Hand-over note after the visit to the university laboratories

The customer teaches robotics and runs trial inspections. They want an untethered climbing robot that holds on by a vibrating disk, for clean, dry, smooth acrylic and glass indoors. They would take ten a year.

What it must do:
- Drive and steer on floors, walls and ceilings from a 2.4 GHz hand transmitter.
- Carry 0.38 kg, hung from its middle, under a flat ceiling. On a wall it only has to carry itself.
- Cross the inside of round tanks down to 1 m inside diameter, in any heading, without payload.
- Run for 40 minutes on a charge. Their battery rules allow a 3.7 V nominal supply and a running draw of 1.8 W at that voltage.
- Charge from their 5 V USB Micro-B leads.
- Be set on a ceiling with one hand.
- Stay on the surface if the radio link is lost, and warn the operator before a low battery lets it fall.
- Survive a 5 N push or pull on its middle.

Limits: 65 g without payload, 170 x 170 mm in plan, and 40 mm high, because it has to pass behind panels.

The running face and the travel drives will wear. The laboratory wants to change both with hand tools and without soldering.

Cost: aim for 400 euros each in parts and labour, with no more than 1,000 euros of one-off tooling.

We are a small-batch instrument maker. In house we have turning, milling, sheet-metal work, laser cutting and several kinds of printer. Our regular suppliers do moulding, casting, wire springs, gears, powder printing and circuit boards, and we buy catalogue parts freely.

**Design reasoning**

**What hangs on the air film**

1. **The ceiling sets the holding force.** The payload pulls 0.38 kg x 9.81 = 3.73 N. The vibrating unit weighs about 16 g, or 0.16 N. The disk must also pull the chassis and its wheels against the ceiling, with 1.3 N (decision 4). Together that is 5.2 N. I expect the film to hold 6.4 to 7.1 N (decision 2), an estimate still to be tested.

2. **The disk is 157 mm across.** Its area is 19,360 mm², so 5.2 N needs a mean underpressure of 269 Pa. A 138.6 mm disk would need 345 Pa, and I expect it to hold only 5 to 5.5 N, so at the low end of that range the robot would drop. The same underpressure over 1.28 times the area gives 6.4 to 7.1 N. A 160 mm disk would need less, but with the same wheels and gaps the robot would be 160 + 2 x (1.7 + 4.5) = 172 mm wide, over the limit. The disk is 0.254 mm polyester, which bends to a tank wall and weighs 6.8 g. A 1 mm sheet would add 20 g and break the 65 g limit.

3. **Two wheels stand outside the rim.** Wheels inside it would need holes in the disk, which let air into the film. Outside, they clear it by 1.7 mm, give 169.4 mm overall width, and steer by their difference in speed.

**Pressing the tyres on without shaking them**

4. **The preload is 1.3 N.** At the target of 58 g the tyres carry 0.57 N on a wall, so they need a friction of 0.57 / 1.3 = 0.44. More preload helps there, but each newton comes off the ceiling payload.

5. **A flat spring joins the vibrating unit to the chassis.** A rigid joint would put the shaker's 2 N straight into wheels loaded with 1.3 N. Sliding pins with a coil spring would chatter in their clearance. The flat spring gives an estimated 0.42 N/mm, still to be tested, and has no sliding parts. With 16 g on it, it resonates near 26 Hz, far below the shaker's 200 Hz.

6. **The spring is 2 mm acetal.** A steel spring of the same plan and axial stiffness would be about 0.5 mm thick and some 17 times stiffer sideways. Its sideways resonances would lie near 156 and 284 Hz, either side of the shaker. In acetal, with about 0.9 and 3 N/mm sideways, they lie near 38 and 69 Hz.

7. **The tank sets the travel.** Crosswise in a 1 m tank, the wall rises 7.1 mm from the disk's centre to the tyres' outer edges. With 3.15 mm of preload that makes 10.2 mm, and the stop is at 11, as one at 9.5 would fall 0.7 mm short. The shell's height gives the room for it: the drive board can't go lower, as its switch lies only 0.4 mm from the spring. The spring then pulls 0.42 x 10.2 = 4.3 N. The other stop is at 0.3 mm, because the resting disk lies only 0.4 mm from the motor holders.

8. **Shims set the preload.** A 1.5 mm shim lies between each motor holder and its arm. One millimetre more adds 0.42 N, but uses 1 mm of travel, of which the 1 m tank leaves only 0.8. A tenon and set screw let the holder out for this with its motor still glued in.

**One finger, one line, two stops**

9. **The disk has to be pressed on.** At rest it stands 3.35 mm off the surface, too far for suction. A 19.5 mm opening in the roof lets a fingertip press a nylon yoke down with 1.3 N until the film takes hold.

10. **The yoke does three jobs.** Its cradle takes the finger, its hook takes the payload line, and its lugs are the travel stops. Under a 5 N push with the disk clear of any surface, the spring takes 0.42 x 11 = 4.6 N and the drive board the rest. Under a 5 N pull the lugs bear on the roof. The payload hangs on at least 100 mm of 0.25 mm nylon line, which keeps its mass off the shaker.

**Drives and supply**

11. **The shaker** is a bought 3 V eccentric motor at 12,000 rpm. Its half-round weight gives about 1.1 g x 1.27 mm x (1,257/s)² = 2.2 N. At its rated 0.3 mN m it delivers 0.38 W from 0.75 W. The weight turns over the disk's centre. The 8 mm spacers leave 0.45 mm between motor bracket and adapter.

12. **The wheel motors** are 6 mm planetary units with a 136:1 reduction. Climbing takes 0.57 N x 7 mm = 4.0 mN m, which even one wheel can give from its rated 10. In a tank each tyre carries about 2.3 N and slips near 16 mN m at a friction of 1, below the 30 mN m stall. The plain output bearing carries the wheel 3.4 mm out from the gearbox face.

13. **Two 170 mAh cells lie in the arms, in parallel.** Series cells would break the 3.7 V rule. One 8 mm pack on the roof would make the robot 44.5 mm high and cover the opening. The draw is 0.25 A for the shaker, 0.18 for the wheels and 0.04 for the electronics: 0.47 A, or 1.74 W. A regulated 3.0 V rail keeps the shaker's speed from sagging with the cells.

14. **Only two fine wires cross the suspension.** They run in slack loops with an adhesive bead at each end, so that the shaking doesn't bend them at solder or crimp. Cells, wheels and shaker have different plugs.

**Ten a year, and 1,000 euros for tooling**

15. **No moulds.** One shell mould would use up the tooling money several times over. The shell is printed in PETG, with 1.2 mm walls. The same shell in aluminium would add about 23 g and break the 65 g limit.

**Making**
- Shell: PETG filament, printed on its flat top with the open side up, with two 0.4 mm outlines and sparse infill in the thick parts.
- Motor holders: PETG, on their feet with the tenon up, so that the shim's seat is a top face.
- Cell trays: PETG, flat, fences up.
- Yoke: powder-printed PA12, which needs no support under its horns.
- Spring, stand-off and shims: laser-cut acetal.
- Disk: laser-cut polyester.
- Adapter: laser-cut acrylic, with stud holes and seats drilled afterwards.
- Boards: FR4 from the board supplier.
- Bought: motors, wheels, cells, receiver, connectors, switch, spacers and screws.

**Assembly**
1. Melt the inserts into the shell. Lay in the yoke, then screw the drive board over it.
2. Plug in the cells and screw on their trays.
3. Glue the motors into their holders, press on the wheels, fit shims and holders, lock them and plug them in.
4. Solder the shaker to the motor board and plug it in while the shell is open, then screw on the spring.
5. Screw stand-off and motor board to the yoke through the spring.
6. Put the studs through the adapter and screw on the spacers, then bond the disk over the stud heads through a centring ring. Fit it last, with two lock nuts reached through the opening.

**Check against the brief**
- Floor, wall and ceiling driving by 2.4 GHz: to be tested. If the disk's centre yields 1.1 mm, the wall needs a friction of about 0.7, and beyond 3.15 - 0.41 / 0.42 = 2.2 mm the tyres leave a ceiling, so the yield under payload must be measured before release. The chassis also leans about 4 degrees there, as it has no tail.
- 0.38 kg under a ceiling: to be tested. It takes 5.2 N of the expected 6.4 to 7.1 N, if the shaker keeps up the same underpressure under so large a disk. Less preload would weaken the wall climb, and the width allows no larger disk, so the robot isn't released until tests show hold to spare. Its instructions have the floor below fenced off whenever it runs overhead, as the film, the shaker or a pull can let it and its payload fall.
- 1 m tank: the travel is met, 10.2 of 11 mm; the hold, and the spring's return from 11 mm, are to be tested.
- 40 minutes: to be tested. The full nominal capacity gives 0.34 Ah / 0.47 A = 43 minutes, which leaves little for aged cells. The run takes 0.31 Ah, or 92% of it, before the shaker slows; if less can be drawn, the cells must be larger.
- 3.7 V nominal: met. 1.8 W: to be tested, as the 1.74 W rests on estimated currents and leaves only 3%. Freshly charged cells at 4.2 V give about 2.0 W for the same current.
- USB Micro-B charging: the socket is there, but its mouth lies 0.7 mm inside the shell's flank, and the spring's edge just below stands out 0.5 mm more; to be tested with their leads. If a plug can't seat, the socket must move outward.
- One-handed placing: to be tested.
- Lost link: the wheels stop and the shaker runs on, but only until the cells run down, so the robot must be fetched before then; to be tested. If the shaker itself stops, the robot drops at once.
- Low-battery warning: a lamp flashes from 3.6 V, and the shaker slows at 3.2 V; to be tested. Behind a panel the lamp is out of sight: that needs a buzzer or a radio reply, which isn't in the model yet.
- 5 N push or pull: both stops are solid; to be tested. At work under a ceiling a 5 N pull asks 5 + 1.3 + 0.16 = 6.5 N of the film. That lies inside the expected 6.4 to 7.1 N, so it can still take the robot off the surface, and with the payload on it surely does. If "survive" means staying on, this is missed and calls for a stronger hold; the customer has yet to tell us.
- 65 g: to be tested. The target is 58 g, but with fully solid prints I estimate about 66 g, past the limit, so their thick parts have sparse infill. If that saves only 2 g the robot weighs 64 g, and the wall then needs a friction of about 0.48.
- 170 x 170 x 40 mm: met, 169.4 x 157 x 36.5 mm.
- Wear parts without soldering: met. The disk comes off by two nuts, and its spare comes bonded to an adapter. A wheel drive is changed with its holder and takes longer: disk, motor board and spring come off first, to reach its plug.
- 400 euros: not costed. Printing, laser cutting and catalogue motors serve it, but parts and hours are still to be added up.
- 1,000 euros of tooling: not costed. No piece needs a mould.

design.py (build123d, millimetres) builds the pieces and their assembly, and ends with product, the parts list, where each made piece names the folder of its shop programs. Its other words: bodies: what moves as one, the first standing still; joins: how the copies of a body hold; joints: a tree, each at 0 in the pose drawn; lifted: off the floor for this move; flexible: thin and springy; stops: copies that meet at the end of a range; rolls: how it runs on the floor; springs: their two ends; cables: drawn only; order: each copy with the way it comes from, and how far; show: about six seconds of the product at work; along: threaded on before the wire is fixed; yearly: how many are made in a year; spec: the ratings, loads, sizes and flows of such a product; drives: what moves each axis; tools: tool points with their payload. Part 1 of 2:

FILE: design.py
"""Vibrating-disk climbing robot. The floor is the surface that it runs on: X along the axle, Y the way of travel, Z away from the surface."""
import math

from build123d import *

ON_BASE = (Align.CENTER, Align.CENTER, Align.MIN)
HANGING = (Align.CENTER, Align.CENTER, Align.MAX)
BEHIND = (Align.MAX, Align.CENTER, Align.CENTER)
SIDES = RIGHT, LEFT = (1, -1)
UP, DOWN, INWARD, OUTWARD, BACK = [0, 0, 1], [0, 0, -1], [-1, 0, 0], [1, 0, 0], [0, -1, 0]

# Wheels and gearmotors
WHEEL_D = 14
WHEEL_W = 4.5
WHEEL_X = 80.2  # inner face, just outside the disk's rim
TYRE_EDGE = 1
HUB_D = 9
HUB_WAIST = 7.6  # the tyre's bead lies between two flanges
HUB_FLANGE = 0.8
HUB_PRESS = 0.03  # its bore is this much under the shaft
AXLE_Z = WHEEL_D / 2
GEARMOTOR_D = 6
CAN_L = 10
CAP_L = 1.2  # of the can's length
GEARBOX_L = 9
SHAFT_D = 2
SHAFT_FLAT = 1.5  # over the flat
SHAFT_L = 4.5
LEAD_PITCH = 2.4

# Motor holders and shims
TIP_X = 78.7
TIP_W = 10
HOLDER_L = 19.5
HOLDER_RISE = 5.8  # from the axle to the shim
HOLDER_BORE = 6.3  # the motor slides in, with 0.15 all round for its epoxy
HOLDER_MOUTH = 5  # open toward the disk
HOLDER_STOP = 0.9  # lip that the motor is pushed against
HOLDER_STOP_Z = 1.9  # its lower edge, over the axle
BAND_L = 5.7
BAND_DROP = 3  # the bands end this far under the axle
WINDOW_Z = 2.7  # top of the window, over the axle
SHIM_T = 1.5
# Each holder's tenon passes through its shim into the arm, and the wheel's load seats it there. A set screw in the arm's back flank
# locks it; with that loose and the film bent aside, the holder comes out with its motor and wheel, and takes another shim
TENON = (9, 4, 8.4)
TENON_PLAY = 0.2  # at each end; twice this on the set screw's side
MORTISE_H = 7.5
SET_SCREW_L = 4
SET_SCREW_Z = 3  # over the shell's rim; it meets the tenon with shims of 1 to 3
HOLDER_X = TIP_X - HOLDER_L / 2
GEARMOTOR_X = TIP_X - HOLDER_L + HOLDER_STOP + CAN_L + GEARBOX_L  # front face
SHIM_Z = AXLE_Z + HOLDER_RISE

# Shell; its heights count from the rim
PAD_H = 1.5
RIM_Z = SHIM_Z + SHIM_T + PAD_H
SHELL_H = 20.7
SHOULDER_X = 23
SHOULDER_Y = 12.8
END_Y = 5.3  # half the width at the tip, so that the set screws' inserts lie within the flanks
POINT_Y = 25.8
BACK_X = 23.5  # where the arch of each arm's back begins
BACK_R = 106
NOSE_R = 16  # the arch ends in this tighter arc, which runs down to the pad over the shim
EDGE_R = 5.5
POINT_R = 3
CROWN = 0.6  # cut off the top, so that it lies flat on the printer's bed
OPENING_D = 19.5
WALL = 1.2
ROOM_X = 61.2  # the arms are solid beyond it
BOSS_D = 4.8
PILOT_D = 1.8
PILOT_L = 6.2
INSERT_D = 3
INSERT_L = 4
LEAD_IN = 0.3
FLANK = math.degrees(math.atan2(POINT_Y - SHOULDER_Y, SHOULDER_X))  # of the tower, to the axle
ROOF_Z = RIM_Z + SHELL_H - WALL  # its inner face

# Flat spring: a platform on two square arms, each wound half round the tower. 0.42 N/mm along its axis, and 125 N mm/rad in pitch.
# Sideways it gives 0.9 N/mm along the travel and 3 across, so that all six modes of the adhesion unit lie under 130 Hz, against the
# shaker's 200, and 0.2 N of its 2 reaches the wheels. Each arm is wider toward both ends, so that it springs back from the outward stop.
SPRING_T = 2
SPRING_LIP = 0.5  # stands out round the tower
SPRING_SEAT = 1.5  # depth of its rebate in the tower's rim
SPRING_PLAY = 0.3  # at each end of the rebate
SPRING_Z = RIM_Z + SPRING_SEAT - SPRING_T
SPRING_TOP = SPRING_Z + SPRING_T
FRAME_W = 2.4  # along the flanks
FRAME_END_W = 1.2  # the end bars are slim, so that each arm's root runs straight in under its screw
SPRING_ARM_W = 2
SPRING_ARM_X = (14.5, 17.6)  # its first and its last leg
SPRING_ARM_Y = 18.2  # between them it follows the tower's flanks, to this point
SPRING_ARM_R = 4
SPRING_SWELL = 0.2  # the first leg, which twists most, is this much wider on its inner side
SPRING_FLARE = 1.6
SPRING_ROOT_R = 0.8
PLATFORM_W = 5.4  # of the bars of its cross
SPRING_SCREWS = [(0, 22), (0, -22), *[(a * 20, b * 11.3) for a in SIDES for b in SIDES]]
CLEAR_D = 2.4  # for the 2.2 mm screws in spring, trays and boards
M2_CLEAR = 2.2

# Adhesion unit
DISK_D = 157
DISK_T = 0.254  # cut flat; in use it bends to a curved wall
ADAPTER_D = 20.5
ADAPTER_T = 1.5
ADAPTER_BORE = 5
JIG_PLAY = 0.1  # the adapter is bonded through a ring of the disk's size, which centres it within 0.2
# The studs are wafer-head screws that pass through the adapter, which is too thin to hold a thread; the disk's epoxy locks their heads
STUD_D = 2  # M2
STUD_THREAD = 0.4
STUD_L = 18
STUD_HEAD = (4, 0.6)
COUNTERBORE = (4.2, 0.7)
STUD_PITCH = 13.5
STUDS = [(0, side * STUD_PITCH / 2) for side in SIDES]
SPACER_D = 4.5
SPACER_L = 8
SPACER_EDGE = 0.2
NUT_AF = 4
NUT_H = 1.6
NUT_COLLAR = 0.6
WASHER_T = 0.3
STAND_OFF = 0.6  # plate between the board and the spring
MOTOR_BOARD_D = 22
MOTOR_BOARD_T = 1.6
TONGUE_X = 22  # carries the motor's tail
TONGUE_W = 11
SHAKER_D = 7
SHAKER_L = 16.5
SHAKER_DROP = 3.8  # axis under the board
SHAKER_X = -3.5  # front of the can; the weight turns over the disk's centre
WEIGHT_R = 3
WEIGHT_L = 4.5
SHAKER_LEGS = [(x, y) for x in (-6.5, -14) for y in (-3.6, 3.6)]
SHAKER_PINS = [(-19.4, -1.5), (-19.4, 1.5)]
FEED_PADS = [(8.8, y) for _, y in SHAKER_PINS]
PIN_HOLE = 0.9
PIN_END = 0.2  # the pins are trimmed to clear the spring
ANCHOR = (2.6, 5.6, 1.6)  # bead that keeps the fine wires from bending at their solder
MOTOR_BOARD_Z = SPRING_Z - STAND_OFF - MOTOR_BOARD_T
ADAPTER_Z = MOTOR_BOARD_Z - SPACER_L - ADAPTER_T
DISK_Z = ADAPTER_Z - DISK_T
SHAKER_Z = MOTOR_BOARD_Z - SHAKER_DROP
# With the spring at rest the tyres stand 3.35 beyond the disk, too far for suction: a finger through the opening presses the yoke
# down until the disk takes hold on its air film. The spring then presses the wheels on with 1.3 N, and they climb a wall from a
# friction of 0.44
AIR_FILM = 0.2
PRELOAD = DISK_Z - AIR_FILM
SUSPENSION = [-0.3, 11]

# Yoke, on the spring's platform: a cradle for the finger, a hook for the payload's line, and two lugs that meet the roof at one end
# of the travel and the drive board at the other. Its heights count from the platform
YOKE_T = 4
YOKE_H = ROOF_Z + SUSPENSION[0] - SPRING_TOP
CRADLE_Z = 8.5  # 3.5 over the studs' ends, within a fingertip's reach
CRADLE_R = 10  # wider than the opening
HORN_T = 2
LUG_X = 14
LUG_T = 1.6
EAR_T = 1.5  # under the lock nuts
HOOK_D = 2.4
HOOK_Z = 4
HOOK_SLOT = 1  # a loop of line drops in from the opening
HOOK_X = 2.9  # where it enters
YOKE_PIN_X = 5  # a peg on one side and a screw on the other keep the motor board on the spring while the disk is off
PEG = (2, 3.8)
YOKE_SCREW_L = 9.5
YOKE_PILOT_L = 6
SCREW_L = 6.5  # of the other tapping screws

# Cells and their trays
CELL_L = 26.5
CELL_W = 12
CELL_T = 8
CELL_HEAD = 4  # protection board under tape
CELL_HEAD_Z = (3.4, 6.6)  # its underside, and its top, where the leads leave
CELL_X = 38
TAPE_T = 0.8
CELL_TAPE = (18, 10)
TRAY_T = 1.2
TRAY_UP = 0.6  # underside, inside the rim
TRAY_ENDS = (24.6, 60.8)
TRAY_PLAY = 0.3
TRAY_SCREWS = [(27, side * 8.5) for side in SIDES]
TRAY_NOTCH = (2.4, 12)  # the wheel's leads rise through it
TAB = (1.3, 6)  # the outer end's tab sits this deep and wide in a slot
TAB_PLAY = 0.3
FENCE = (13, 0.9, 2.4)
CELL_PLAY = 0.5
TRAY_Z = RIM_Z + TRAY_UP
CELL_Z = TRAY_Z + TRAY_T + TAPE_T

# Drive board: a ring round the yoke. Its chips face the roof; its sockets lie just inside the rim and are plugged before trays,
# spring and disk go on. Places in the tower's corners are (side in x, side in y, out toward the flank, along it toward the shoulder)
BOARD_T = 1
BOARD_Z = SPRING_TOP + YOKE_H - LUG_T - SUSPENSION[1]  # its upper face is the outward stop
BOARD_CORNERS = [(22.4, 8.4), (17.1, 8.4), (17.1, 14.3), (3.2, 22.1), (3.2, 19.1)]  # one quarter
BOARD_SCREWS = [(13.5, -9), (-13.5, -9), (0, 15.5)]
WELL_D = 20.4  # all that passes the opening passes here
HORN_WAY = (25.2, 10)  # the chassis pitches freely about the yoke
SOCKET_X = 15.5  # of the pins
CELL_SOCKET = (SOCKET_X, 2.9)  # one toward each arm
WHEEL_SOCKET = (SOCKET_X, -3.3)  # one toward each arm
SHAKER_SOCKET = (-1, 1, 14.5, -0.3)
LEAD_ANCHOR_AT = (*SHAKER_SOCKET[:3], 8)
LEAD_ANCHOR = (2.6, 3.4, 2.6)  # bead that keeps the shaking from the plug's crimps
CHARGE_SOCKET = (1, -1, 18.3, 0.5)  # in a back flank
SWITCH_AT = (-1, -1, 18.9, 0.5)  # its lever stands 2.2 out of the other back flank
PORT_PLAY = 0.5  # round both, in notches that the spring closes
RECEIVER = (13, 7, 2.6)
RECEIVER_AT = (1, 1, 15, 1.8)
RECEIVER_TAPE = (8, 6)
RECEIVER_PINS = [(-5.3, y) for y in (2, 0, -2)]
SOCKET_Z = BOARD_Z - BOARD_T

# Connectors, as sold. A cell's plug is the widest, and fits no other socket
CELL_POLES, MOTOR_POLES = 3, 2
PICOBLADE = {"pitch": 1.25, "back": 1.05, "mouth": 4.45, "height": 3.4, "plug": 1.2}  # Molex 53048 and 51021
JST_SH = {"pitch": 1, "back": 1.7, "mouth": 2.6, "height": 2.9, "plug": 2}  # JST SM02B-SRSS and SHR-02V
SOCKET_RIM = 1.5  # beyond the outer poles
SOCKET_WALL = 0.5
SOCKET_DEPTH = 2.7
SOCKET_HOLE = 0.5
PLUG_GRIP = 0.04  # friction lock
USB_BODY = (5, 7.4, 2.35)  # USB Micro-B receptacle
USB_MOUTH = (3.5, 6.9, 1.85)  # USB Micro-B
USB_FRONT = 3.45
USB_LEGS = [(x, side * y) for x, y in ((-1.4, 2.5), (1.3, 3.5)) for side in SIDES]

# Leads
LEAD_D = 0.7  # AWG 30
FINE_D = 0.45  # AWG 32, stranded, in thin FEP; the JST SH crimp takes 0.4 to 0.8
RISE_X = 24.4  # the wheels' leads rise between the spring and the tray
DROP_X = 23.4  # the cells' leads come down between the board and the cell
FINE_WAY = (23.8, -7.3)  # the shaker's pass the spring's end here

# Main switch, as sold
SLIDE_SWITCH_L = 8.5  # body length along the travel
SLIDE_SWITCH_W = 3.7  # body width
SLIDE_SWITCH_H = 3.5  # body height, along the lever
SLIDE_SWITCH_TURN = 90  # 0: lever up from the board, 90: lever level with the board
SLIDE_SWITCH_MID = 1.85  # height of the body's middle above the board
SLIDE_SWITCH_LEVER = 4  # how far the lever stands out
SLIDE_SWITCH_LEVER_X = 2  # lever size along the travel
SLIDE_SWITCH_LEVER_Y = 1.5  # lever size across
SLIDE_SWITCH_TRAVEL = 2  # travel from one position to the next
SLIDE_SWITCH_WAYS = 2  # positions
SLIDE_SWITCH_PINS = [[-2.5, 0], [0, 0], [2.5, 0]]  # pins' places on the board, x and y
SLIDE_SWITCH_PEGS = []  # x of the frame's solder legs, if it has them
SLIDE_SWITCH_PIN = 0.6  # pin width


def arm_half(x):
    """Half the shell's width at x along an arm."""
    return SHOULDER_Y + (END_Y - SHOULDER_Y) * (x - SHOULDER_X) / (TIP_X - SHOULDER_X)


def from_below(x, y, z):
    return Location((x, y, z), (180, 0, 0))


def arm(side):
    """The right arm lies along +X; the left one is the same, turned half round."""
    return Rot(0, 0, 0 if side > 0 else 180)


def in_corner(place, z, outward=False):
    """A place in one of the tower's corners. Its X runs along the flank toward the shoulder, or out through the flank."""
    sx, sy, out, along = place
    sin, cos = math.sin(math.radians(FLANK)), math.cos(math.radians(FLANK))
    normal, run = Vector(sx * sin, sy * cos), Vector(sx * cos, -sy * sin)
    return Plane(normal * out + run * along + Vector(0, 0, z), x_dir=normal if outward else run, z_dir=UP).location


def poles(family, count):
    """Across a connector, from pole 1."""
    return [(n - (count - 1) / 2) * family["pitch"] for n in range(count)]


TURNED_OVER = from_below(0, 0, 0)
CELL_PORTS, WHEEL_PORTS = ([arm(side) * from_below(*place, SOCKET_Z) for side in SIDES] for place in (CELL_SOCKET, WHEEL_SOCKET))
SHAKER_PORT, RECEIVER_SEAT, ANCHOR_SEAT = (in_corner(place, SOCKET_Z) * TURNED_OVER for place in (SHAKER_SOCKET, RECEIVER_AT, LEAD_ANCHOR_AT))
CHARGE_PORT = in_corner(CHARGE_SOCKET, SOCKET_Z, outward=True) * TURNED_OVER
SWITCH_SEAT = in_corner(SWITCH_AT, SOCKET_Z, outward=True) * Rot(0, 0, -90) * TURNED_OVER


def plan(seat, places):
    """Places on a seated part, seen from above."""
    return [tuple((seat * Pos(x, y)).position)[:2] for x, y in places]


def all_round(quarter):
    """A closed outline from its corners in the first quadrant."""
    half = [*quarter, *[(-x, y) for x, y in reversed(quarter) if x]]
    return [*half, *[(x, -y) for x, y in reversed(half)]]


def hull(inset, reach, below=0):
    """The shell's outer form, or the room inside it: tower and arms in plan, backs that arch down to round noses, rounded edges, a flat top."""
    top, arch, tip, run = SHELL_H + CROWN - inset, BACK_R - inset, TIP_X - inset, TIP_X + 5
    turn = math.asin((TIP_X - NOSE_R - BACK_X) / (BACK_R - NOSE_R))  # of the arch, where the nose begins
    brow, nose_z = (BACK_X + arch * math.sin(turn), top - arch * (1 - math.cos(turn))), top - arch + (BACK_R - NOSE_R) * math.cos(turn)
    with BuildPart() as form:
        with BuildSketch(Plane.XY.offset(-SHELL_H)):
            flank = [(run, -TIP_W), (run, arm_half(run)), (SHOULDER_X, SHOULDER_Y)]
            Polygon(*flank, (0, POINT_Y), *[(-x, y) for x, y in reversed(flank)], align=None)
            if inset:
                offset(amount=-inset, kind=Kind.INTERSECTION)
        extrude(amount=3 * SHELL_H)
        with BuildSketch(Plane.XZ):
            with BuildLine():
                Polyline((BACK_X, top), (0, top), (0, -SHELL_H), (tip, -SHELL_H), (tip, nose_z))
                RadiusArc((tip, nose_z), brow, inset - NOSE_R)
                RadiusArc(brow, (BACK_X, top), -arch)
            make_face()
            mirror(about=Plane.YZ)
        extrude(amount=2 * POINT_Y, both=True, mode=Mode.INTERSECT)
        ridge = form.edges().filter_by(lambda e: e.bounding_box().min.Z > -SHELL_H / 2 and e.bounding_box().min.Y > 0)
        fillet(ridge, EDGE_R - inset)
        with Locations((0, 0, -below)):
            Box(2 * reach, 2 * POINT_Y, SHELL_H - inset + below, align=(Align.CENTER, Align.MIN, Align.MIN), mode=Mode.INTERSECT)
        fillet(form.edges().filter_by(lambda e: e.bounding_box().size.X < 0.1 and abs(e.center().X) < 0.1 and e.center().Y > SHOULDER_Y), POINT_R - inset)
        mirror(about=Plane.XZ)
    return form.part


def make_shell():
    tray_screws = [(side * x, y) for x, y in TRAY_SCREWS for side in SIDES]
    mortise = (TENON[0] + 2 * TENON_PLAY, TENON[1] + 2 * TENON_PLAY)
    ports = ((CHARGE_SOCKET, USB_BODY[1], 0), (SWITCH_AT, SLIDE_SWITCH_LEVER_X + SLIDE_SWITCH_TRAVEL, SLIDE_SWITCH_MID - SLIDE_SWITCH_LEVER_Y / 2))
    seats = ((SPRING_SCREWS, SPRING_SEAT), (tray_screws, TRAY_UP + TRAY_T), (BOARD_SCREWS, BOARD_Z - RIM_Z))
    outside, room = hull(0, TIP_X), hull(WALL, ROOM_X, below=1)
    with BuildPart() as hollow:
        add(room)
        for places, z in seats:  # screw bosses hang from the roof
            with Locations(*[(x, y, z) for x, y in places]):
                Cylinder(BOSS_D / 2, SHELL_H, align=ON_BASE, mode=Mode.SUBTRACT)
        with Locations(*[(x, y + math.copysign(BOSS_D / 2, y), TRAY_UP + TRAY_T) for x, y in tray_screws]):
            Box(BOSS_D, BOSS_D, SHELL_H, align=ON_BASE, mode=Mode.SUBTRACT)  # webs to the wall
    with BuildPart() as shell:
        add(outside)
        add(hollow.part, mode=Mode.SUBTRACT)
        with Locations(*[(side * (TIP_X + ROOM_X) / 2, 0, 0) for side in SIDES]):
            Box(TIP_X - ROOM_X, TIP_W, PAD_H, align=HANGING)  # pads for the shims
        Box(2 * (SHOULDER_X + SPRING_PLAY), 2 * POINT_Y, SPRING_SEAT, align=ON_BASE, mode=Mode.SUBTRACT)  # rebate for the spring
        with Locations(*[(side * ROOM_X, 0, TRAY_UP + TRAY_T / 2) for side in SIDES]):
            Box(2 * (TAB[0] + TAB_PLAY), TAB[1] + 2 * TAB_PLAY, TRAY_T + 2 * TAB_PLAY, mode=Mode.SUBTRACT)  # slots for the trays' tabs
        with Locations((0, 0, SHELL_H)):
            Cylinder(OPENING_D / 2, 2 * WALL, align=HANGING, mode=Mode.SUBTRACT)
        for places, z in seats:
            with Locations(*[from_below(x, y, z) for x, y in places]):
                CounterSinkHole(PILOT_D / 2, PILOT_D / 2 + LEAD_IN, PILOT_L, 90)
        with BuildSketch(Plane.XY.offset(-PAD_H)):  # mortises for the holders' tenons
            with Locations(*[(side * HOLDER_X, -TENON_PLAY) for side in SIDES]):
                Rectangle(*mortise)
        extrude(amount=MORTISE_H, mode=Mode.SUBTRACT)
        with Locations(*[Location((side * HOLDER_X, -TENON[1] / 2, SET_SCREW_Z), (90, 0, 0)) for side in SIDES]):
            Cylinder(INSERT_D / 2, TIP_W, align=ON_BASE, mode=Mode.SUBTRACT)
        for place, width, drop in ports:  # notches for the charging socket and the switch's lever
            with Locations(in_corner(place, SOCKET_Z - RIM_Z - drop + PORT_PLAY, outward=True)):
                Box(TIP_W, width + 2 * PORT_PLAY, SHELL_H, align=(Align.MIN, Align.CENTER, Align.MAX), mode=Mode.SUBTRACT)
    return shell.part


def platform():
    """The cross that spring, stand-off and yoke have in common: studs along Y, peg and screw along X."""
    with BuildSketch() as cross:
        SlotCenterToCenter(STUD_PITCH, PLATFORM_W, rotation=90)
        SlotCenterToCenter(2 * YOKE_PIN_X, PLATFORM_W)
        fillet(cross.vertices().filter_by(lambda v: math.hypot(v.X, v.Y) < YOKE_PIN_X), SPRING_ROOT_R)
    return cross.sketch


def platform_holes():
    with BuildSketch() as holes:
        with Locations(*STUDS, (YOKE_PIN_X, 0)):
            Circle(M2_CLEAR / 2)
        with Locations((-YOKE_PIN_X, 0)):
            Circle(CLEAR_D / 2)
    return holes.sketch


def sharp_corners(plate):
    """The upright edges at which two walls meet at an angle."""
    walls = plate.faces().filter_by(Plane.XY, reverse=True)
    normals = lambda edge: [wall.normal_at(edge.center()) for wall in walls if edge in wall.edges()]
    return plate.edges().filter_by(Axis.Z).filter_by(lambda edge: normals(edge)[0].get_angle(normals(edge)[-1]) > 5)


def make_flat_spring():
    slope, lip = math.tan(math.radians(FLANK)), SPRING_LIP / math.cos(math.radians(FLANK))
    outline = all_round([(SHOULDER_X, SHOULDER_Y + lip), (0, POINT_Y + lip)])
    first, last = SPRING_ARM_X
    cross, holes = platform(), platform_holes()
    with BuildSketch() as one_arm:
        for x in (first, first - SPRING_SWELL):
            with BuildLine():
                FilletPolyline((0, 0), (x, 0), (x, SPRING_ARM_Y - x * slope), (0, SPRING_ARM_Y), (-last, SPRING_ARM_Y - last * slope), (-last, -POINT_Y), radius=SPRING_ARM_R)
                offset(amount=SPRING_ARM_W / 2, side=Side.BOTH)
            make_face()
        edge, root = -last - SPRING_ARM_W / 2, SPRING_SCREWS[-1][1] + BOSS_D / 2  # it widens toward its root, which lies under a screw
        Polygon((-last, 0), (edge, 0), (edge - SPRING_FLARE, root), (-SHOULDER_X, root), (-SHOULDER_X, -POINT_Y), (-last, -POINT_Y), align=None)
    with BuildSketch() as windows:
        point, end = POINT_Y + lip - FRAME_W / math.cos(math.radians(FLANK)), SHOULDER_X - FRAME_END_W
        Polygon(*all_round([(end, point - end * slope), (0, point)]), align=None)
        with Locations(*SPRING_SCREWS):
            Circle(BOSS_D / 2, mode=Mode.SUBTRACT)
        add(cross, mode=Mode.SUBTRACT)
        with PolarLocations(0, 2):
            add(one_arm.sketch, mode=Mode.SUBTRACT)
    with BuildPart() as spring:
        with BuildSketch() as plate:
            Polygon(*outline, align=None)
            fillet(plate.vertices().filter_by(lambda v: abs(v.X) > 1), 1)
            fillet(plate.vertices().filter_by(lambda v: abs(v.X) < 1), POINT_R + SPRING_LIP)
            add([windows.sketch, holes], mode=Mode.SUBTRACT)
            with Locations(*SPRING_SCREWS):
                Circle(CLEAR_D / 2, mode=Mode.SUBTRACT)
        extrude(amount=SPRING_T)
        fillet(sharp_corners(spring), SPRING_ROOT_R)
    return spring.part


def make_stand_off():
    cross, holes = platform(), platform_holes()
    with BuildPart() as stand_off:
        with BuildSketch():
            add(cross)
            add(holes, mode=Mode.SUBTRACT)
        extrude(amount=STAND_OFF)
    return stand_off.part


def make_yoke():
    centre, way_in = CRADLE_Z + CRADLE_R, HOOK_Z - (HOOK_D - HOOK_SLOT) / 2
    cross = platform()
    with BuildPart() as yoke:
        with BuildSketch(Plane.XZ):
            with Locations((0, centre)):
                Circle(CRADLE_R + HORN_T)
            Rectangle(2 * YOKE_PIN_X + YOKE_T, centre, align=(Align.CENTER, Align.MIN))
            with Locations((0, YOKE_H)):
                Rectangle(2 * LUG_X, LUG_T, align=(Align.CENTER, Align.MAX))
                Rectangle(2 * LUG_X, centre, align=(Align.CENTER, Align.MIN), mode=Mode.SUBTRACT)
        extrude(amount=YOKE_T / 2, both=True)
        extrude(cross, amount=EAR_T)
        with Locations((-YOKE_PIN_X, 0)):
            Cylinder(BOSS_D / 2, YOKE_PILOT_L, align=ON_BASE)
        with BuildSketch(Plane.XZ):  # cradle and hook
            with Locations((0, centre)):
                Circle(CRADLE_R)
            with Locations((0, HOOK_Z)):
                Circle(HOOK_D / 2)
            SlotCenterPoint((HOOK_X / 2, way_in), (HOOK_X, way_in), HOOK_SLOT)
            SlotCenterPoint((HOOK_X, CRADLE_Z), (HOOK_X, way_in), HOOK_SLOT)
        extrude(amount=PLATFORM_W, both=True, mode=Mode.SUBTRACT)
        with Locations((YOKE_PIN_X, 0)):
            Cylinder(PEG[0] / 2, PEG[1], align=HANGING)
        chamfer(yoke.edges().sort_by(Axis.Z)[0], LEAD_IN)
        with Locations(*[from_below(x, y, 0) for x, y in STUDS]):
            CounterSinkHole(CLEAR_D / 2, CLEAR_D / 2 + LEAD_IN, EAR_T, 90)
        with Locations(from_below(-YOKE_PIN_X, 0, 0)):
            Cylinder(PILOT_D / 2, YOKE_PILOT_L, align=HANGING, mode=Mode.SUBTRACT)
    return yoke.part


def make_disk():
    with BuildPart() as disk:
        Cylinder(DISK_D / 2, DISK_T, align=ON_BASE)
    return disk.part


def make_adapter():
    with BuildPart() as adapter:
        Cylinder(ADAPTER_D / 2, ADAPTER_T, align=ON_BASE)
        Hole(ADAPTER_BORE / 2)
        with Locations(*[from_below(x, y, 0) for x, y in STUDS]):
            CounterBoreHole(M2_CLEAR / 2, COUNTERBORE[0] / 2, COUNTERBORE[1], ADAPTER_T)
    return adapter.part


def make_motor_holder():
    """About the axle, and the middle of its length; +X toward the wheel."""
    with BuildPart() as holder:
        with BuildSketch(Plane.YZ):
            Circle(TIP_W / 2)
            Rectangle(TIP_W, HOLDER_RISE, align=(Align.CENTER, Align.MIN))
            with Locations((0, -BAND_DROP)):
                Rectangle(TIP_W, TIP_W, align=(Align.CENTER, Align.MAX), mode=Mode.SUBTRACT)
            Circle(HOLDER_BORE / 2, mode=Mode.SUBTRACT)
            Rectangle(HOLDER_MOUTH, TIP_W, align=(Align.CENTER, Align.MAX), mode=Mode.SUBTRACT)
        extrude(amount=HOLDER_L / 2, both=True)
        with Locations((0, 0, WINDOW_Z)):
            Box(HOLDER_L - 2 * BAND_L, 2 * TIP_W, TIP_W, align=HANGING, mode=Mode.SUBTRACT)
        with Locations(((HOLDER_STOP - HOLDER_L) / 2, 0, HOLDER_RISE)):
            Box(HOLDER_STOP, HOLDER_BORE, HOLDER_RISE - HOLDER_STOP_Z, align=HANGING)
        with Locations(Location((HOLDER_L / 2, 0, 0), (0, 90, 0))):
            Cone(HOLDER_BORE / 2 - LEAD_IN, HOLDER_BORE / 2 + LEAD_IN, 2 * LEAD_IN, align=HANGING, mode=Mode.SUBTRACT)
        with Locations((0, 0, HOLDER_RISE)):
            Box(*TENON, align=ON_BASE)
        chamfer(holder.faces().sort_by(Axis.Z)[-1].edges(), LEAD_IN)
    return holder.part


def make_shim():
    with BuildPart() as shim:
        with BuildSketch():
            RectangleRounded(HOLDER_L, TIP_W, 0.3)
            RectangleRounded(TENON[0] + 2 * TENON_PLAY, TENON[1] + 2 * TENON_PLAY, TENON_PLAY, mode=Mode.SUBTRACT)
        extrude(amount=SHIM_T)
    return shim.part


def make_cell_tray():
    """On the shell's axis, as it lies in the +X arm."""
    inner, outer = TRAY_ENDS
    half = lambda x: arm_half(x) - WALL - TRAY_PLAY
    with BuildPart() as tray:
        with BuildSketch() as floor:
            Polygon((inner, -half(inner)), (outer, -half(outer)), (outer, half(outer)), (inner, half(inner)), align=None)
            with Locations((inner, 0)):
                Rectangle(2 * TRAY_NOTCH[0], TRAY_NOTCH[1], mode=Mode.SUBTRACT)
            with Locations((ROOM_X, 0)):
                Rectangle(2 * TAB[0], TAB[1])
            fillet(floor.vertices(), 0.6)
            with Locations(*TRAY_SCREWS):
                Circle(CLEAR_D / 2, mode=Mode.SUBTRACT)
        extrude(amount=TRAY_T)
        with Locations(*[(CELL_X, side * (CELL_W / 2 + CELL_PLAY + FENCE[1] / 2), TRAY_T) for side in SIDES]):
            Box(*FENCE, align=ON_BASE)
    return tray.part


def turned_over(places):
    """Places on a board whose parts face the disk, in the board's own frame."""
    return [(x, -y) for x, y in places]


def make_motor_board():
    with BuildPart() as board:
        with BuildSketch() as outline:
            Circle(MOTOR_BOARD_D / 2)
            Rectangle(TONGUE_X, TONGUE_W, align=(Align.MAX, Align.CENTER))
            fillet(outline.vertices().filter_by(lambda v: v.X < -1), 2)
            with Locations(*STUDS, (-YOKE_PIN_X, 0)):
                Circle(M2_CLEAR / 2, mode=Mode.SUBTRACT)
            with Locations((YOKE_PIN_X, 0)):
                Circle(CLEAR_D / 2, mode=Mode.SUBTRACT)
            with Locations(*turned_over(SHAKER_LEGS + SHAKER_PINS + FEED_PADS)):
                Circle(PIN_HOLE / 2, mode=Mode.SUBTRACT)
        extrude(amount=MOTOR_BOARD_T)
    return board.part


def make_drive_board():
    with BuildPart() as board:
        with BuildSketch() as outline:
            Polygon(*all_round(BOARD_CORNERS), align=None)
            Circle(WELL_D / 2, mode=Mode.SUBTRACT)
            RectangleRounded(*HORN_WAY, 1, mode=Mode.SUBTRACT)
            fillet(outline.vertices().filter_by(lambda v: math.hypot(v.X, v.Y) > WELL_D * 0.9), 1)
            with Locations(*BOARD_SCREWS):
                Circle(CLEAR_D / 2, mode=Mode.SUBTRACT)
            for ports, count in ((CELL_PORTS, CELL_POLES), (WHEEL_PORTS, MOTOR_POLES)):
                with Locations(*[pin for port in ports for pin in plan(port, [(0, y) for y in poles(PICOBLADE, count)])]):
                    Circle(SOCKET_HOLE / 2, mode=Mode.SUBTRACT)
            with Locations(*plan(SWITCH_SEAT, SLIDE_SWITCH_PINS), *plan(RECEIVER_SEAT, RECEIVER_PINS), *plan(CHARGE_PORT, USB_LEGS)):
                Circle(PIN_HOLE / 2, mode=Mode.SUBTRACT)
        extrude(amount=BOARD_T)
    return board.part


# Bought units


def shaft_section(tight=0):
    with BuildSketch() as section:
        Circle((SHAFT_D - tight) / 2)
        with Locations((SHAFT_FLAT - (SHAFT_D + tight) / 2, 0)):
            Rectangle(SHAFT_D, SHAFT_D, align=(Align.MIN, Align.CENTER), mode=Mode.SUBTRACT)
    return section.sketch


def make_gearmotor_can():
    """The gearmotor's front face is z = 0, and its shaft points to +z."""
    with BuildPart() as can:
        with Locations((0, 0, -GEARBOX_L)):
            Cylinder(GEARMOTOR_D / 2, CAN_L - CAP_L, align=HANGING)
        chamfer(can.edges().filter_by(GeomType.CIRCLE), 0.15)
    return can.part


def make_gearmotor_cap():
    with BuildPart() as cap:
        with Locations((0, 0, -GEARBOX_L - CAN_L)):
            Cylinder(GEARMOTOR_D / 2, CAP_L, align=ON_BASE)
            chamfer(cap.edges().filter_by(GeomType.CIRCLE), 0.15)
            with GridLocations(0, LEAD_PITCH, 1, 2):
                Cylinder(0.55, HOLDER_STOP, align=HANGING)  # the leads leave here
    return cap.part


def make_gearmotor_gearbox():
    with BuildPart() as gearbox:
        Cylinder(GEARMOTOR_D / 2, GEARBOX_L, align=HANGING)
        chamfer(gearbox.edges().filter_by(GeomType.CIRCLE), 0.15)
        Cylinder(1.8, 0.6, align=ON_BASE)  # nose of the plain output bearing
        Cylinder(SHAFT_D / 2 + 0.03, 7, mode=Mode.SUBTRACT)
    return gearbox.part


def make_gearmotor_shaft():
    with BuildPart() as shaft:
        with Locations((0, 0, WHEEL_X - GEARMOTOR_X)):
            Cylinder(SHAFT_D / 2, 4.5, align=HANGING)
        extrude(shaft_section(), amount=SHAFT_L)
        chamfer(shaft.faces().sort_by(Axis.Z)[-1].edges(), 0.2)
    return shaft.part


def make_wheel_hub():
    with BuildPart() as hub:
        Cylinder(HUB_WAIST / 2, WHEEL_W, align=ON_BASE)
        with Locations((0, 0, 0), (0, 0, WHEEL_W - HUB_FLANGE)):
            Cylinder(HUB_D / 2, HUB_FLANGE, align=ON_BASE)
        with Locations((0, 0, WHEEL_W)):
            Cone(2.2, 3, 0.2, align=HANGING, mode=Mode.SUBTRACT)  # dished face
        extrude(shaft_section(HUB_PRESS), amount=WHEEL_W - 0.9, mode=Mode.SUBTRACT)
    return hub.part


def make_tyre():
    with BuildPart() as tyre:
        Cylinder(WHEEL_D / 2, WHEEL_W, align=ON_BASE)
        fillet(tyre.edges().filter_by(GeomType.CIRCLE), TYRE_EDGE)
        Hole(HUB_WAIST / 2)
        with Locations((0, 0, 0), (0, 0, WHEEL_W - HUB_FLANGE)):
            Cylinder(HUB_D / 2, HUB_FLANGE, align=ON_BASE, mode=Mode.SUBTRACT)
    return tyre.part


def make_shaker_case():
    """About its axis, X, with the middle of the weight at the origin and the board above it."""
    (front, _), (back, leg_y) = SHAKER_LEGS[0], SHAKER_LEGS[-1]
    with BuildPart() as case:
        with Locations(Location((SHAKER_X, 0, 0), (0, 90, 0))):
            Cylinder(SHAKER_D / 2, SHAKER_L, align=HANGING)
            fillet(case.edges().filter_by(GeomType.CIRCLE), 0.4)
            Cylinder(1.5, 1, align=ON_BASE)  # front bearing
            with PolarLocations(SHAKER_D / 2, 4, 45):
                Box(1, 1.2, 1, mode=Mode.SUBTRACT)  # crimps
        with BuildSketch(Plane.YZ.offset((front + back) / 2)):  # bracket, wrapped round the can
            Circle(leg_y + 0.15)
            Rectangle(2 * leg_y + 0.3, SHAKER_DROP, align=(Align.CENTER, Align.MIN))
        extrude(amount=(front - back) / 2 + 1, both=True)
        with Locations(*[(x, y, 0) for x, y in SHAKER_LEGS]):
            Box(0.7, 0.24, SHAKER_DROP + MOTOR_BOARD_T + PIN_END, align=ON_BASE)
        with Locations(*[(x, y, 0) for x, y in SHAKER_PINS]):
            Cylinder(0.3, SHAKER_DROP + MOTOR_BOARD_T + PIN_END, align=ON_BASE)
        with Locations(Location((SHAKER_X, 0, 0), (0, 90, 0))):
            Cylinder(0.53, 2 * (SHAKER_L - 1), mode=Mode.SUBTRACT)
    return case.part


def make_shaker_rotor():
    with BuildPart() as rotor:
        with BuildSketch(Plane.YZ):  # half-round tungsten weight, staked on the shaft
            Circle(WEIGHT_R)
            Rectangle(2 * WEIGHT_R, WEIGHT_R, align=(Align.CENTER, Align.MIN), mode=Mode.SUBTRACT)
            Circle(1.2)
        extrude(amount=WEIGHT_L / 2, both=True)
        with Locations(Location((WEIGHT_L / 2 + 0.3, 0, 0), (0, 90, 0))):
            Cylinder(0.5, SHAKER_L + WEIGHT_L, align=HANGING)
    return rotor.part


def make_wire_anchor():
    with BuildPart() as anchor:
        Box(*ANCHOR, align=HANGING)
        fillet(anchor.edges().filter_by(lambda e: e.center().Z < 0), 0.8)
        with Locations(*[(0, y) for _, y in FEED_PADS]):
            Hole(FINE_D / 2 + 0.05)
    return anchor.part


def make_lead_anchor():
    with BuildPart() as anchor:
        Box(*LEAD_ANCHOR, align=ON_BASE)
        fillet(anchor.edges().filter_by(lambda e: e.center().Z > 0), 0.5)
        with Locations(*[Location((0, y, JST_SH["height"] / 2), (0, 90, 0)) for y in poles(JST_SH, MOTOR_POLES)]):
            Cylinder(FINE_D / 2 + 0.05, 2 * LEAD_ANCHOR[0], mode=Mode.SUBTRACT)
    return anchor.part


def make_cell():
    """Its lower face is z = 0; the protection board and the leads are at -x."""
    with BuildPart() as cell:
        with Locations((CELL_HEAD / 2, 0, 0)):
            Box(CELL_L - CELL_HEAD, CELL_W, CELL_T, align=ON_BASE)
        fillet(cell.edges(), 1)
        with Locations(((CELL_HEAD - CELL_L) / 2 + 0.5, 0, CELL_HEAD_Z[0])):
            Box(CELL_HEAD + 1, CELL_W - 2.4, CELL_HEAD_Z[1] - CELL_HEAD_Z[0], align=ON_BASE)
    return cell.part


def make_tape(size):
    with BuildPart() as tape:
        Box(*size, TAPE_T, align=ON_BASE)
    return tape.part


def make_cell_tape():
    return make_tape(CELL_TAPE)


def make_receiver_tape():
    return make_tape(RECEIVER_TAPE)


def make_receiver():
    length, width, height = RECEIVER
    with BuildPart() as receiver:
        Box(length, width, 0.8, align=ON_BASE)
        with Locations((0, 0, 0.8)):
            Box(7, 5.6, height - 0.8, align=ON_BASE)  # shielded radio
            with Locations((5.2, 0)):
                Box(1.6, 3.2, 1.2, align=ON_BASE)  # ceramic aerial
        with Locations(*[(x, y, 1.3) for x, y in RECEIVER_PINS]):
            Box(0.5, 0.5, 1.3 + TAPE_T + BOARD_T + 1, align=HANGING)
    return receiver.part


def header(family, count):
    """A side-entry socket: it stands on z = 0 with its mouth toward +x, and its poles lie along Y."""
    width, height = (count - 1) * family["pitch"] + 2 * SOCKET_RIM, family["height"]
    with BuildPart() as socket:
        with Locations((family["mouth"], 0, height / 2)):
            Box(family["mouth"] + family["back"], width, height, align=BEHIND)
            Box(SOCKET_DEPTH, width - 2 * SOCKET_WALL, height - 2 * SOCKET_WALL, align=BEHIND, mode=Mode.SUBTRACT)
            with Locations((0, 0, height / 2)):
                Box(SOCKET_DEPTH, 1.3, height, align=BEHIND, mode=Mode.SUBTRACT)  # keyway
        if family is PICOBLADE:
            with Locations(*[(0, y) for y in poles(family, count)]):
                Box(0.3, 0.3, BOARD_T + 0.5, align=HANGING)
    return socket.part


def housing(family, count):
    """The plug, as it sits in its socket."""
    width, height = (count - 1) * family["pitch"] + 2 * SOCKET_RIM, family["height"]
    with BuildPart() as plug:
        with Locations((family["mouth"] + family["plug"], 0, height / 2)):
            Box(SOCKET_DEPTH + family["plug"], width - 2 * SOCKET_WALL + PLUG_GRIP, height - 2 * SOCKET_WALL + PLUG_GRIP, align=BEHIND)
            chamfer(plug.faces().sort_by(Axis.X)[0].edges(), 0.25)
            with Locations((0, 0, height / 2 - SOCKET_WALL)):
                Box(SOCKET_DEPTH + family["plug"] - 0.5, 1.2, 2 * SOCKET_WALL, align=BEHIND)  # key
            Box(0.8, width, height - 2 * SOCKET_WALL, align=BEHIND)  # grip
    return plug.part


def make_socket():
    return header(PICOBLADE, MOTOR_POLES)


def make_plug():
    return housing(PICOBLADE, MOTOR_POLES)


def make_cell_socket():
    return header(PICOBLADE, CELL_POLES)


def make_cell_plug():
    return housing(PICOBLADE, CELL_POLES)


def make_fine_socket():
    return header(JST_SH, MOTOR_POLES)


def make_fine_plug():
    return housing(JST_SH, MOTOR_POLES)


def make_charging_socket():
    """It stands on z = 0 with its mouth toward +x."""
    with BuildPart() as socket:
        with Locations((USB_FRONT, 0, USB_BODY[2] / 2)):
            Box(*USB_BODY, align=BEHIND)
            Box(*USB_MOUTH, align=BEHIND, mode=Mode.SUBTRACT)
            with Locations((-0.8, 0, 0.35)):
                Box(USB_MOUTH[0], 5, 0.6, align=BEHIND)  # tongue
        with Locations(*USB_LEGS):
            Box(0.3, 0.25, BOARD_T, align=HANGING)
    return socket.part


def make_slide_switch_body():
    run = SLIDE_SWITCH_TRAVEL * (SLIDE_SWITCH_WAYS - 1)
    with BuildPart() as body:
        with Locations(Location((0, 0, SLIDE_SWITCH_MID), (SLIDE_SWITCH_TURN, 0, 0))):
            Box(SLIDE_SWITCH_L - 0.4, SLIDE_SWITCH_W - 0.4, SLIDE_SWITCH_H)  # base
            with Locations((0, 0, 0.4)):
                Box(SLIDE_SWITCH_L, SLIDE_SWITCH_W, SLIDE_SWITCH_H - 0.8)  # steel frame folded round it
            with Locations((0, 0, SLIDE_SWITCH_H / 2)):
                Box(SLIDE_SWITCH_LEVER_X + run + 0.2, SLIDE_SWITCH_LEVER_Y + 0.2, 2, mode=Mode.SUBTRACT)
        with Locations(*[(x, y, -1.2) for x, y in SLIDE_SWITCH_PINS]):
            Box(SLIDE_SWITCH_PIN, 0.4, 4)
        for x in SLIDE_SWITCH_PEGS:
            with Locations((x, 0, -1)):
                Box(0.3, 1.1, 4)
    return body.part


def make_slide_switch_lever():
    with BuildPart() as lever:
        with Locations(Location((-SLIDE_SWITCH_TRAVEL * (SLIDE_SWITCH_WAYS - 1) / 2, 0, SLIDE_SWITCH_MID), (SLIDE_SWITCH_TURN, 0, 0))):
            with Locations((0, 0, SLIDE_SWITCH_H / 2 - 0.95)):
                Box(SLIDE_SWITCH_LEVER_X, SLIDE_SWITCH_LEVER_Y, SLIDE_SWITCH_LEVER + 0.95, align=(Align.CENTER, Align.CENTER, Align.MIN))
    return lever.part


# Standard parts


def cross_recess(z, width, depth):
    with BuildPart() as recess:
        with Locations((0, 0, z)):
            Box(width, 0.5, depth, align=HANGING)
            Box(0.5, width, depth, align=HANGING)
    return recess.part


def tapping_screw(length):
    recess = cross_recess(1.83, 2.2, 1)
    with BuildPart() as screw:
        with BuildSketch(Plane.XZ):
            Polygon((0, -length), (0.2, -length), (1.1, 1.76 - length), (1.1, 0), (2.1, 0), (2.1, 1.06), (1.4, 1.83), (0, 1.83), align=None)
        revolve(axis=Axis.Z)
        add(recess, mode=Mode.SUBTRACT)
    return screw.part


def make_tapping_screw():
    return tapping_screw(SCREW_L)


def make_yoke_screw():
    return tapping_screw(YOKE_SCREW_L)


def make_holder_screw():
    with BuildPart() as screw:
        Cylinder(1, SET_SCREW_L, align=HANGING)
        chamfer(screw.edges().sort_by(Axis.Z)[0], 0.24)
        with BuildSketch():
            RegularPolygon(0.45, 6, major_radius=False)
        extrude(amount=-1.5, mode=Mode.SUBTRACT)
    return screw.part


def make_stud():
    head_d, head_h = STUD_HEAD
    recess = cross_recess(head_h, 1.6, 1)
    with BuildPart() as stud:
        Cylinder(STUD_D / 2, STUD_L, align=HANGING)
        chamfer(stud.edges().sort_by(Axis.Z)[0], 0.2)
        Cylinder(head_d / 2, head_h, align=ON_BASE)
        add(recess, mode=Mode.SUBTRACT)
    return stud.part


def make_spacer():
    with BuildPart() as spacer:
        Cylinder(SPACER_D / 2, SPACER_L, align=ON_BASE)
        chamfer(spacer.edges().filter_by(GeomType.CIRCLE), SPACER_EDGE)
        Hole(STUD_D / 2)
    return spacer.part


def make_insert():
    with BuildPart() as insert:
        Cylinder(INSERT_D / 2, INSERT_L, align=HANGING)
        Hole(1)
    return insert.part


def make_lock_nut():
    with BuildPart() as nut:
        with BuildSketch():
            RegularPolygon(NUT_AF / 2, 6, major_radius=False)
        extrude(amount=NUT_H)
        with Locations((0, 0, NUT_H)):
            Cone(1.9, 1.6, NUT_COLLAR, align=ON_BASE)
        Hole(STUD_D / 2)
    return nut.part


def make_washer():
    with BuildPart() as washer:
        Cylinder(2.5, WASHER_T, align=ON_BASE)
        Hole(M2_CLEAR / 2)
    return washer.part


def on_axle(side, x):
    return arm(side) * Location((x, 0, AXLE_Z), (0, 90, 0))


def in_back_flank(side, out):
    """On a set screw's axis, so far out from the tenon."""
    return Location((side * HOLDER_X, -TENON[1] / 2 - out, RIM_Z + SET_SCREW_Z), (90, 0, 0))

if __name__ == "__main__":
    shell, spring, holder, shim, tray = make_shell(), make_flat_spring(), make_motor_holder(), make_shim(), make_cell_tray()
    disk, adapter, spacer, stand_off, yoke = make_disk(), make_adapter(), make_spacer(), make_stand_off(), make_yoke()
    motor_board, drive_board = make_motor_board(), make_drive_board()
    cap, can, gearbox, shaft = make_gearmotor_cap(), make_gearmotor_can(), make_gearmotor_gearbox(), make_gearmotor_shaft()
    hub, tyre, shaker_case, shaker_rotor = make_wheel_hub(), make_tyre(), make_shaker_case(), make_shaker_rotor()
    cell, cell_tape, receiver, receiver_tape = make_cell(), make_cell_tape(), make_receiver(), make_receiver_tape()
    socket, plug, cell_socket, cell_plug, fine_socket, fine_plug = make_socket(), make_plug(), make_cell_socket(), make_cell_plug(), make_fine_socket(), make_fine_plug()
    charging_socket, switch_body, switch_lever = make_charging_socket(), make_slide_switch_body(), make_slide_switch_lever()
    screw, yoke_screw, holder_screw, insert = make_tapping_screw(), make_yoke_screw(), make_holder_screw(), make_insert()
    stud, lock_nut, washer, wire_anchor, lead_anchor = make_stud(), make_lock_nut(), make_washer(), make_wire_anchor(), make_lead_anchor()
    shaker = arm(LEFT)  # the motor board goes in with its +X, and the shaker's wires, toward the left arm
    assembly = Compound(children=[
        Location((0, 0, RIM_Z)) * shell,  # Shell-1
        Location((0, 0, SPRING_Z)) * spring,  # Flat spring-1
        *[from_below(x, y, SPRING_Z) * screw for x, y in SPRING_SCREWS],  # Spring screw
        *[in_back_flank(s, 2 * TENON_PLAY + INSERT_L) * insert for s in SIDES],  # Insert
        *[arm(s) * Location((HOLDER_X, 0, SHIM_Z)) * shim for s in SIDES],  # Shim
        *[arm(s) * Location((HOLDER_X, 0, AXLE_Z)) * holder for s in SIDES],  # Motor holder
        *[in_back_flank(s, SET_SCREW_L) * holder_screw for s in SIDES],  # Holder screw
        *[on_axle(s, GEARMOTOR_X) * cap for s in SIDES],  # Motor cap
        *[on_axle(s, GEARMOTOR_X) * can for s in SIDES],  # Wheel motor
        *[on_axle(s, GEARMOTOR_X) * gearbox for s in SIDES],  # Wheel gearbox
        *[on_axle(s, GEARMOTOR_X) * shaft for s in SIDES],  # Wheel shaft
        *[on_axle(s, WHEEL_X) * hub for s in SIDES],  # Wheel hub
        *[on_axle(s, WHEEL_X) * tyre for s in SIDES],  # Tyre
        *[arm(s) * Location((0, 0, TRAY_Z)) * tray for s in SIDES],  # Cell tray
        *[arm(s) * from_below(x, y, TRAY_Z) * screw for s in SIDES for x, y in TRAY_SCREWS],  # Tray screw
        *[arm(s) * Location((CELL_X + CELL_HEAD / 2, 0, CELL_Z - TAPE_T)) * cell_tape for s in SIDES],  # Cell tape
        *[arm(s) * Location((CELL_X, 0, CELL_Z)) * cell for s in SIDES],  # Cell
        Location((0, 0, SOCKET_Z)) * drive_board,  # Drive board-1
        *[from_below(x, y, SOCKET_Z) * screw for x, y in BOARD_SCREWS],  # Board screw
        *[port * socket for port in WHEEL_PORTS],  # Socket
        *[port * plug for port in WHEEL_PORTS],  # Plug
        *[port * cell_socket for port in CELL_PORTS],  # Cell socket
        *[port * cell_plug for port in CELL_PORTS],  # Cell plug
        SHAKER_PORT * fine_socket,  # Fine socket-1
        SHAKER_PORT * fine_plug,  # Fine plug-1
        ANCHOR_SEAT * lead_anchor,  # Lead anchor-1
        CHARGE_PORT * charging_socket,  # Charging socket-1
        SWITCH_SEAT * switch_body,  # Switch body-1
        SWITCH_SEAT * switch_lever,  # Switch lever-1
        RECEIVER_SEAT * receiver_tape,  # Receiver tape-1
        RECEIVER_SEAT * Pos(0, 0, TAPE_T) * receiver,  # Receiver-1
        Location((0, 0, DISK_Z)) * disk,  # Disk-1
        Location((0, 0, ADAPTER_Z)) * adapter,  # Adapter-1
        *[from_below(x, y, ADAPTER_Z + COUNTERBORE[1]) * stud for x, y in STUDS],  # Stud
        *[Location((x, y, ADAPTER_Z + ADAPTER_T)) * spacer for x, y in STUDS],  # Spacer
        shaker * from_below(0, 0, MOTOR_BOARD_Z + MOTOR_BOARD_T) * motor_board,  # Motor board-1
        shaker * Location((0, 0, SHAKER_Z)) * shaker_case,  # Shaker case-1
        shaker * Location((0, 0, SHAKER_Z)) * shaker_rotor,  # Shaker rotor-1
        shaker * Location((FEED_PADS[0][0], 0, MOTOR_BOARD_Z)) * wire_anchor,  # Wire anchor-1
        Location((0, 0, SPRING_Z - STAND_OFF)) * stand_off,  # Stand-off-1
        Location((0, 0, SPRING_TOP)) * yoke,  # Yoke-1
        from_below(-YOKE_PIN_X, 0, MOTOR_BOARD_Z) * yoke_screw,  # Yoke screw-1
        *[Location((x, y, SPRING_TOP + EAR_T)) * washer for x, y in STUDS],  # Washer
        *[Location((x, y, SPRING_TOP + EAR_T + WASHER_T)) * lock_nut for x, y in STUDS],  # Lock nut
    ])


def copies(name, count=2):
    return [f"{name}-{n + 1}" for n in range(count)]


def lead(d, finish, side, *way):
    """A lead along (point, direction) pairs in the right arm, or turned half round in the left; a third word names another body."""
    turn = lambda v: [side * v[0], side * v[1], v[2]]
    return {"d": d, "finish": finish, "through": [[body[0] if body else "chassis", turn(at), turn(to)] for at, to, *body in way]}


def way_of(seat, way=OUTWARD):
    """A direction on a seated part, in the product."""
    return list((seat * Pos(way)).position - seat.position)


def pole(port, family, count, n, out=0, side=RIGHT):
    """Where a lead enters its plug, or so far behind that, and its way in; as lead() takes them for that side."""
    port = arm(side) * port
    return tuple((port * Pos(family["mouth"] + family["plug"] + out, poles(family, count)[n], family["height"] / 2)).position), way_of(port, INWARD)


def wheel_lead(side, n, finish):
    plug, across = pole(WHEEL_PORTS[0], PICOBLADE, MOTOR_POLES, n), 1 - 2 * n
    (x, y, z), _ = plug
    return lead(LEAD_D, finish, side,
                ((TIP_X - HOLDER_L, across * LEAD_PITCH / 2, AXLE_Z), INWARD), *[((x, across * 0.8 - 0.6, 5.8), INWARD) for x in (48, 39)], ((30.5, across * 0.6 - 2.4, 7.8), (-0.85, -0.2, 0.5)),
                ((RISE_X, y, z - (RISE_X - x)), UP), plug)


def cell_lead(side, n, finish):
    """It loops over the cell, and is long enough to be plugged before the tray goes in."""
    plug, start = pole(CELL_PORTS[0], PICOBLADE, CELL_POLES, n), CELL_X - CELL_L / 2 + CELL_HEAD - 0.8
    (x, y, z), _ = plug
    across, top = y - CELL_SOCKET[1], ROOF_Z - 4.5
    return lead(LEAD_D, finish, side,
                ((start, across, CELL_Z + CELL_HEAD_Z[1]), UP), ((start, across, top), UP), (((start + DROP_X) / 2, (across + y) / 2, top + 2.7), (DROP_X - start, y - across, 0)),
                ((DROP_X, y, top), DOWN), ((DROP_X, y, z + DROP_X - x), DOWN), plug)


def shaker_lead(n, *loop):
    """A fine wire, held by a bead at each end, with a slack loop between the shaking board and the chassis."""
    plug, anchored = (pole(SHAKER_PORT, JST_SH, MOTOR_POLES, n, out, LEFT) for out in (0, 5))
    x, y, z = FINE_WAY[0], FINE_WAY[1] + (n - 0.5) * -JST_SH["pitch"], plug[0][2]
    return lead(FINE_D, "light grey ptfe", LEFT,
                ((*FEED_PADS[n], MOTOR_BOARD_Z), DOWN, "adhesion unit"), ((*FEED_PADS[n], MOTOR_BOARD_Z - ANCHOR[2]), DOWN, "adhesion unit"), *loop,
                ((x, y, SPRING_Z - 1), UP), ((x, y, z - 2), UP), ((x - 2, y, z), INWARD), ((x - 5, y, z), INWARD), anchored, plug)


PAIR, TRIPLE = ("red pvc", "black pvc"), ("red pvc", "black pvc", "white pvc")
GEARMOTOR = "planetary gear motor 6 x 19, 136:1, coreless, 3 to 6 V, 0.25 A stalled at 3.7 V, 2 mm D shaft"
WHEEL = "wheel 14 x 4.5 with rubber tyre, for a 2 mm D shaft"
SHAKER = "eccentric-mass vibration motor 7 x 16.5 with board bracket, 3 V 0.25 A, 0.83 A at start, 12000 rpm"
SWITCH = "slide switch SPDT, 8.5 x 3.7, 2 mm travel, lever 4, right angle"

product = {
    "name": "Vibrating-disk climbing robot",
    "yearly": 10,
    "pieces": {
        "Shell": {"folder": "shell", "material": "PETG", "finish": "#3a3d3c plastic"},
        "Flat spring": {"folder": "flat_spring", "material": "acetal (POM)", "finish": "#2c2e2d plastic"},
        "Stand-off": {"folder": "stand_off", "material": "acetal (POM)", "finish": "#2c2e2d plastic"},
        "Yoke": {"folder": "yoke", "material": "PA12", "finish": "black plastic"},
        "Motor holder": {"folder": "motor_holder", "material": "PETG", "finish": "#3a3d3c plastic"},
        "Shim": {"folder": "shim", "material": "acetal (POM)", "finish": "white plastic"},
        "Cell tray": {"folder": "cell_tray", "material": "PETG", "finish": "#3a3d3c plastic"},
        "Disk": {"folder": "disk", "material": "PET", "finish": "#5e5a57 plastic", "flexible": True},
        "Adapter": {"folder": "adapter", "material": "acrylic", "finish": "clear"},
        "Motor board": {"folder": "motor_board", "material": "FR4", "finish": "green plastic"},
        "Drive board": {"folder": "drive_board", "material": "FR4", "finish": "black plastic"},
        "Motor cap": {"bought": GEARMOTOR, "material": "PA6", "finish": "black plastic", "grams": 0.05},
        "Wheel motor": {"bought": GEARMOTOR, "material": "steel", "finish": "nickel steel", "grams": 0.9},
        "Wheel gearbox": {"bought": GEARMOTOR, "material": "acetal", "finish": "black plastic", "grams": 0.28},
        "Wheel shaft": {"bought": GEARMOTOR, "material": "acetal", "finish": "black plastic", "grams": 0.03},
        "Wheel hub": {"bought": WHEEL, "material": "ABS", "finish": "#d9c9c4 plastic", "grams": 0.22},
        "Tyre": {"bought": WHEEL, "material": "rubber", "finish": "black rubber", "grams": 0.5},
        "Shaker case": {"bought": SHAKER, "material": "steel", "finish": "nickel steel", "grams": 3.2},
        "Shaker rotor": {"bought": SHAKER, "material": "tungsten alloy", "finish": "steel", "grams": 1.4},
        "Wire anchor": {"bought": "bead of hot-melt adhesive", "material": "hot-melt EVA", "finish": "clear", "grams": 0.02},
        "Lead anchor": {"bought": "small bead of hot-melt adhesive", "material": "hot-melt EVA", "finish": "clear", "grams": 0.02},
        "Cell": {"bought": "lithium polymer pouch cell 801225, 3.7 V, 170 mAh, 10 C, with protection board, and a 10k thermistor on its third lead", "material": "foil pouch, lithium polymer", "finish": "silver foil", "grams": 4.6},
        "Cell tape": {"bought": "double-sided foam tape 18 x 10 x 0.8", "material": "foam", "finish": "grey foam", "grams": 0.05},
        "Receiver": {"bought": "2.4 GHz micro radio-control receiver, 4 channels, serial output, ceramic aerial, 3 to 5.5 V 30 mA", "material": "circuit board", "finish": "black plastic", "grams": 0.6},
        "Receiver tape": {"bought": "double-sided foam tape 8 x 6 x 0.8", "material": "foam", "finish": "grey foam", "grams": 0.02},
        "Socket": {"bought": "PicoBlade side-entry socket 53048, 2 poles, 1.25 mm, 1 A", "material": "PA6", "finish": "#e8e2cf plastic", "grams": 0.06},
        "Plug": {"bought": "PicoBlade plug 51021, 2 poles, keyed, 1 A", "material": "PA6", "finish": "white plastic", "grams": 0.04},
        "Cell socket": {"bought": "PicoBlade side-entry socket 53048, 3 poles, 1.25 mm, 1 A", "material": "PA6", "finish": "#e8e2cf plastic", "grams": 0.09},
        "Cell plug": {"bought": "PicoBlade plug 51021, 3 poles, keyed, 1 A", "material": "PA6", "finish": "white plastic", "grams": 0.05},
        "Fine socket": {"bought": "JST SH side-entry socket SM02B-SRSS, 2 poles, 1 mm, 1 A", "material": "PA6", "finish": "#e8e2cf plastic", "grams": 0.05},
        "Fine plug": {"bought": "JST SH plug SHR-02V, 2 poles, keyed, 1 A, for AWG 32 to 28", "material": "PA6", "finish": "white plastic", "grams": 0.03},
        "Charging socket": {"bought": "USB Micro-B socket with four through legs, 5 V, 10000 matings", "material": "stainless steel", "finish": "nickel steel", "grams": 0.2},
        "Switch body": {"bought": SWITCH, "material": "zinc steel", "finish": "zinc steel", "grams": 0.24},
        "Switch lever": {"bought": SWITCH, "material": "pom", "finish": "black plastic", "grams": 0.04},
        "Spring screw": {"bought": "TAPPING 2.2x6.5"},
        "Tray screw": {"bought": "TAPPING 2.2x6.5"},
        "Board screw": {"bought": "TAPPING 2.2x6.5"},
        "Yoke screw": {"bought": "TAPPING 2.2x9.5"},
        "Holder screw": {"bought": "ISO4026 M2x4"},
        "Insert": {"bought": "INSERT M2x4"},
        "Stud": {"bought": "wafer-head screw M2 x 18, head 4 x 0.6, cross recess", "material": "steel", "finish": "zinc steel", "grams": 0.41,
                 "threads": [{"male": True, "d": STUD_D, "pitch": STUD_THREAD, "from": [0, 0, 0], "to": [0, 0, -STUD_L]}]},
        "Spacer": {"bought": "aluminium round spacer M2 x 8, threaded, outside 4.5", "material": "aluminium", "finish": "aluminium", "grams": 0.28,
                   "threads": [{"male": False, "d": STUD_D, "pitch": STUD_THREAD, "from": [0, 0, 0], "to": [0, 0, SPACER_L]}]},
        "Lock nut": {"bought": "ISO10511 M2"},
        "Washer": {"bought": "ISO7089 M2"},
    },
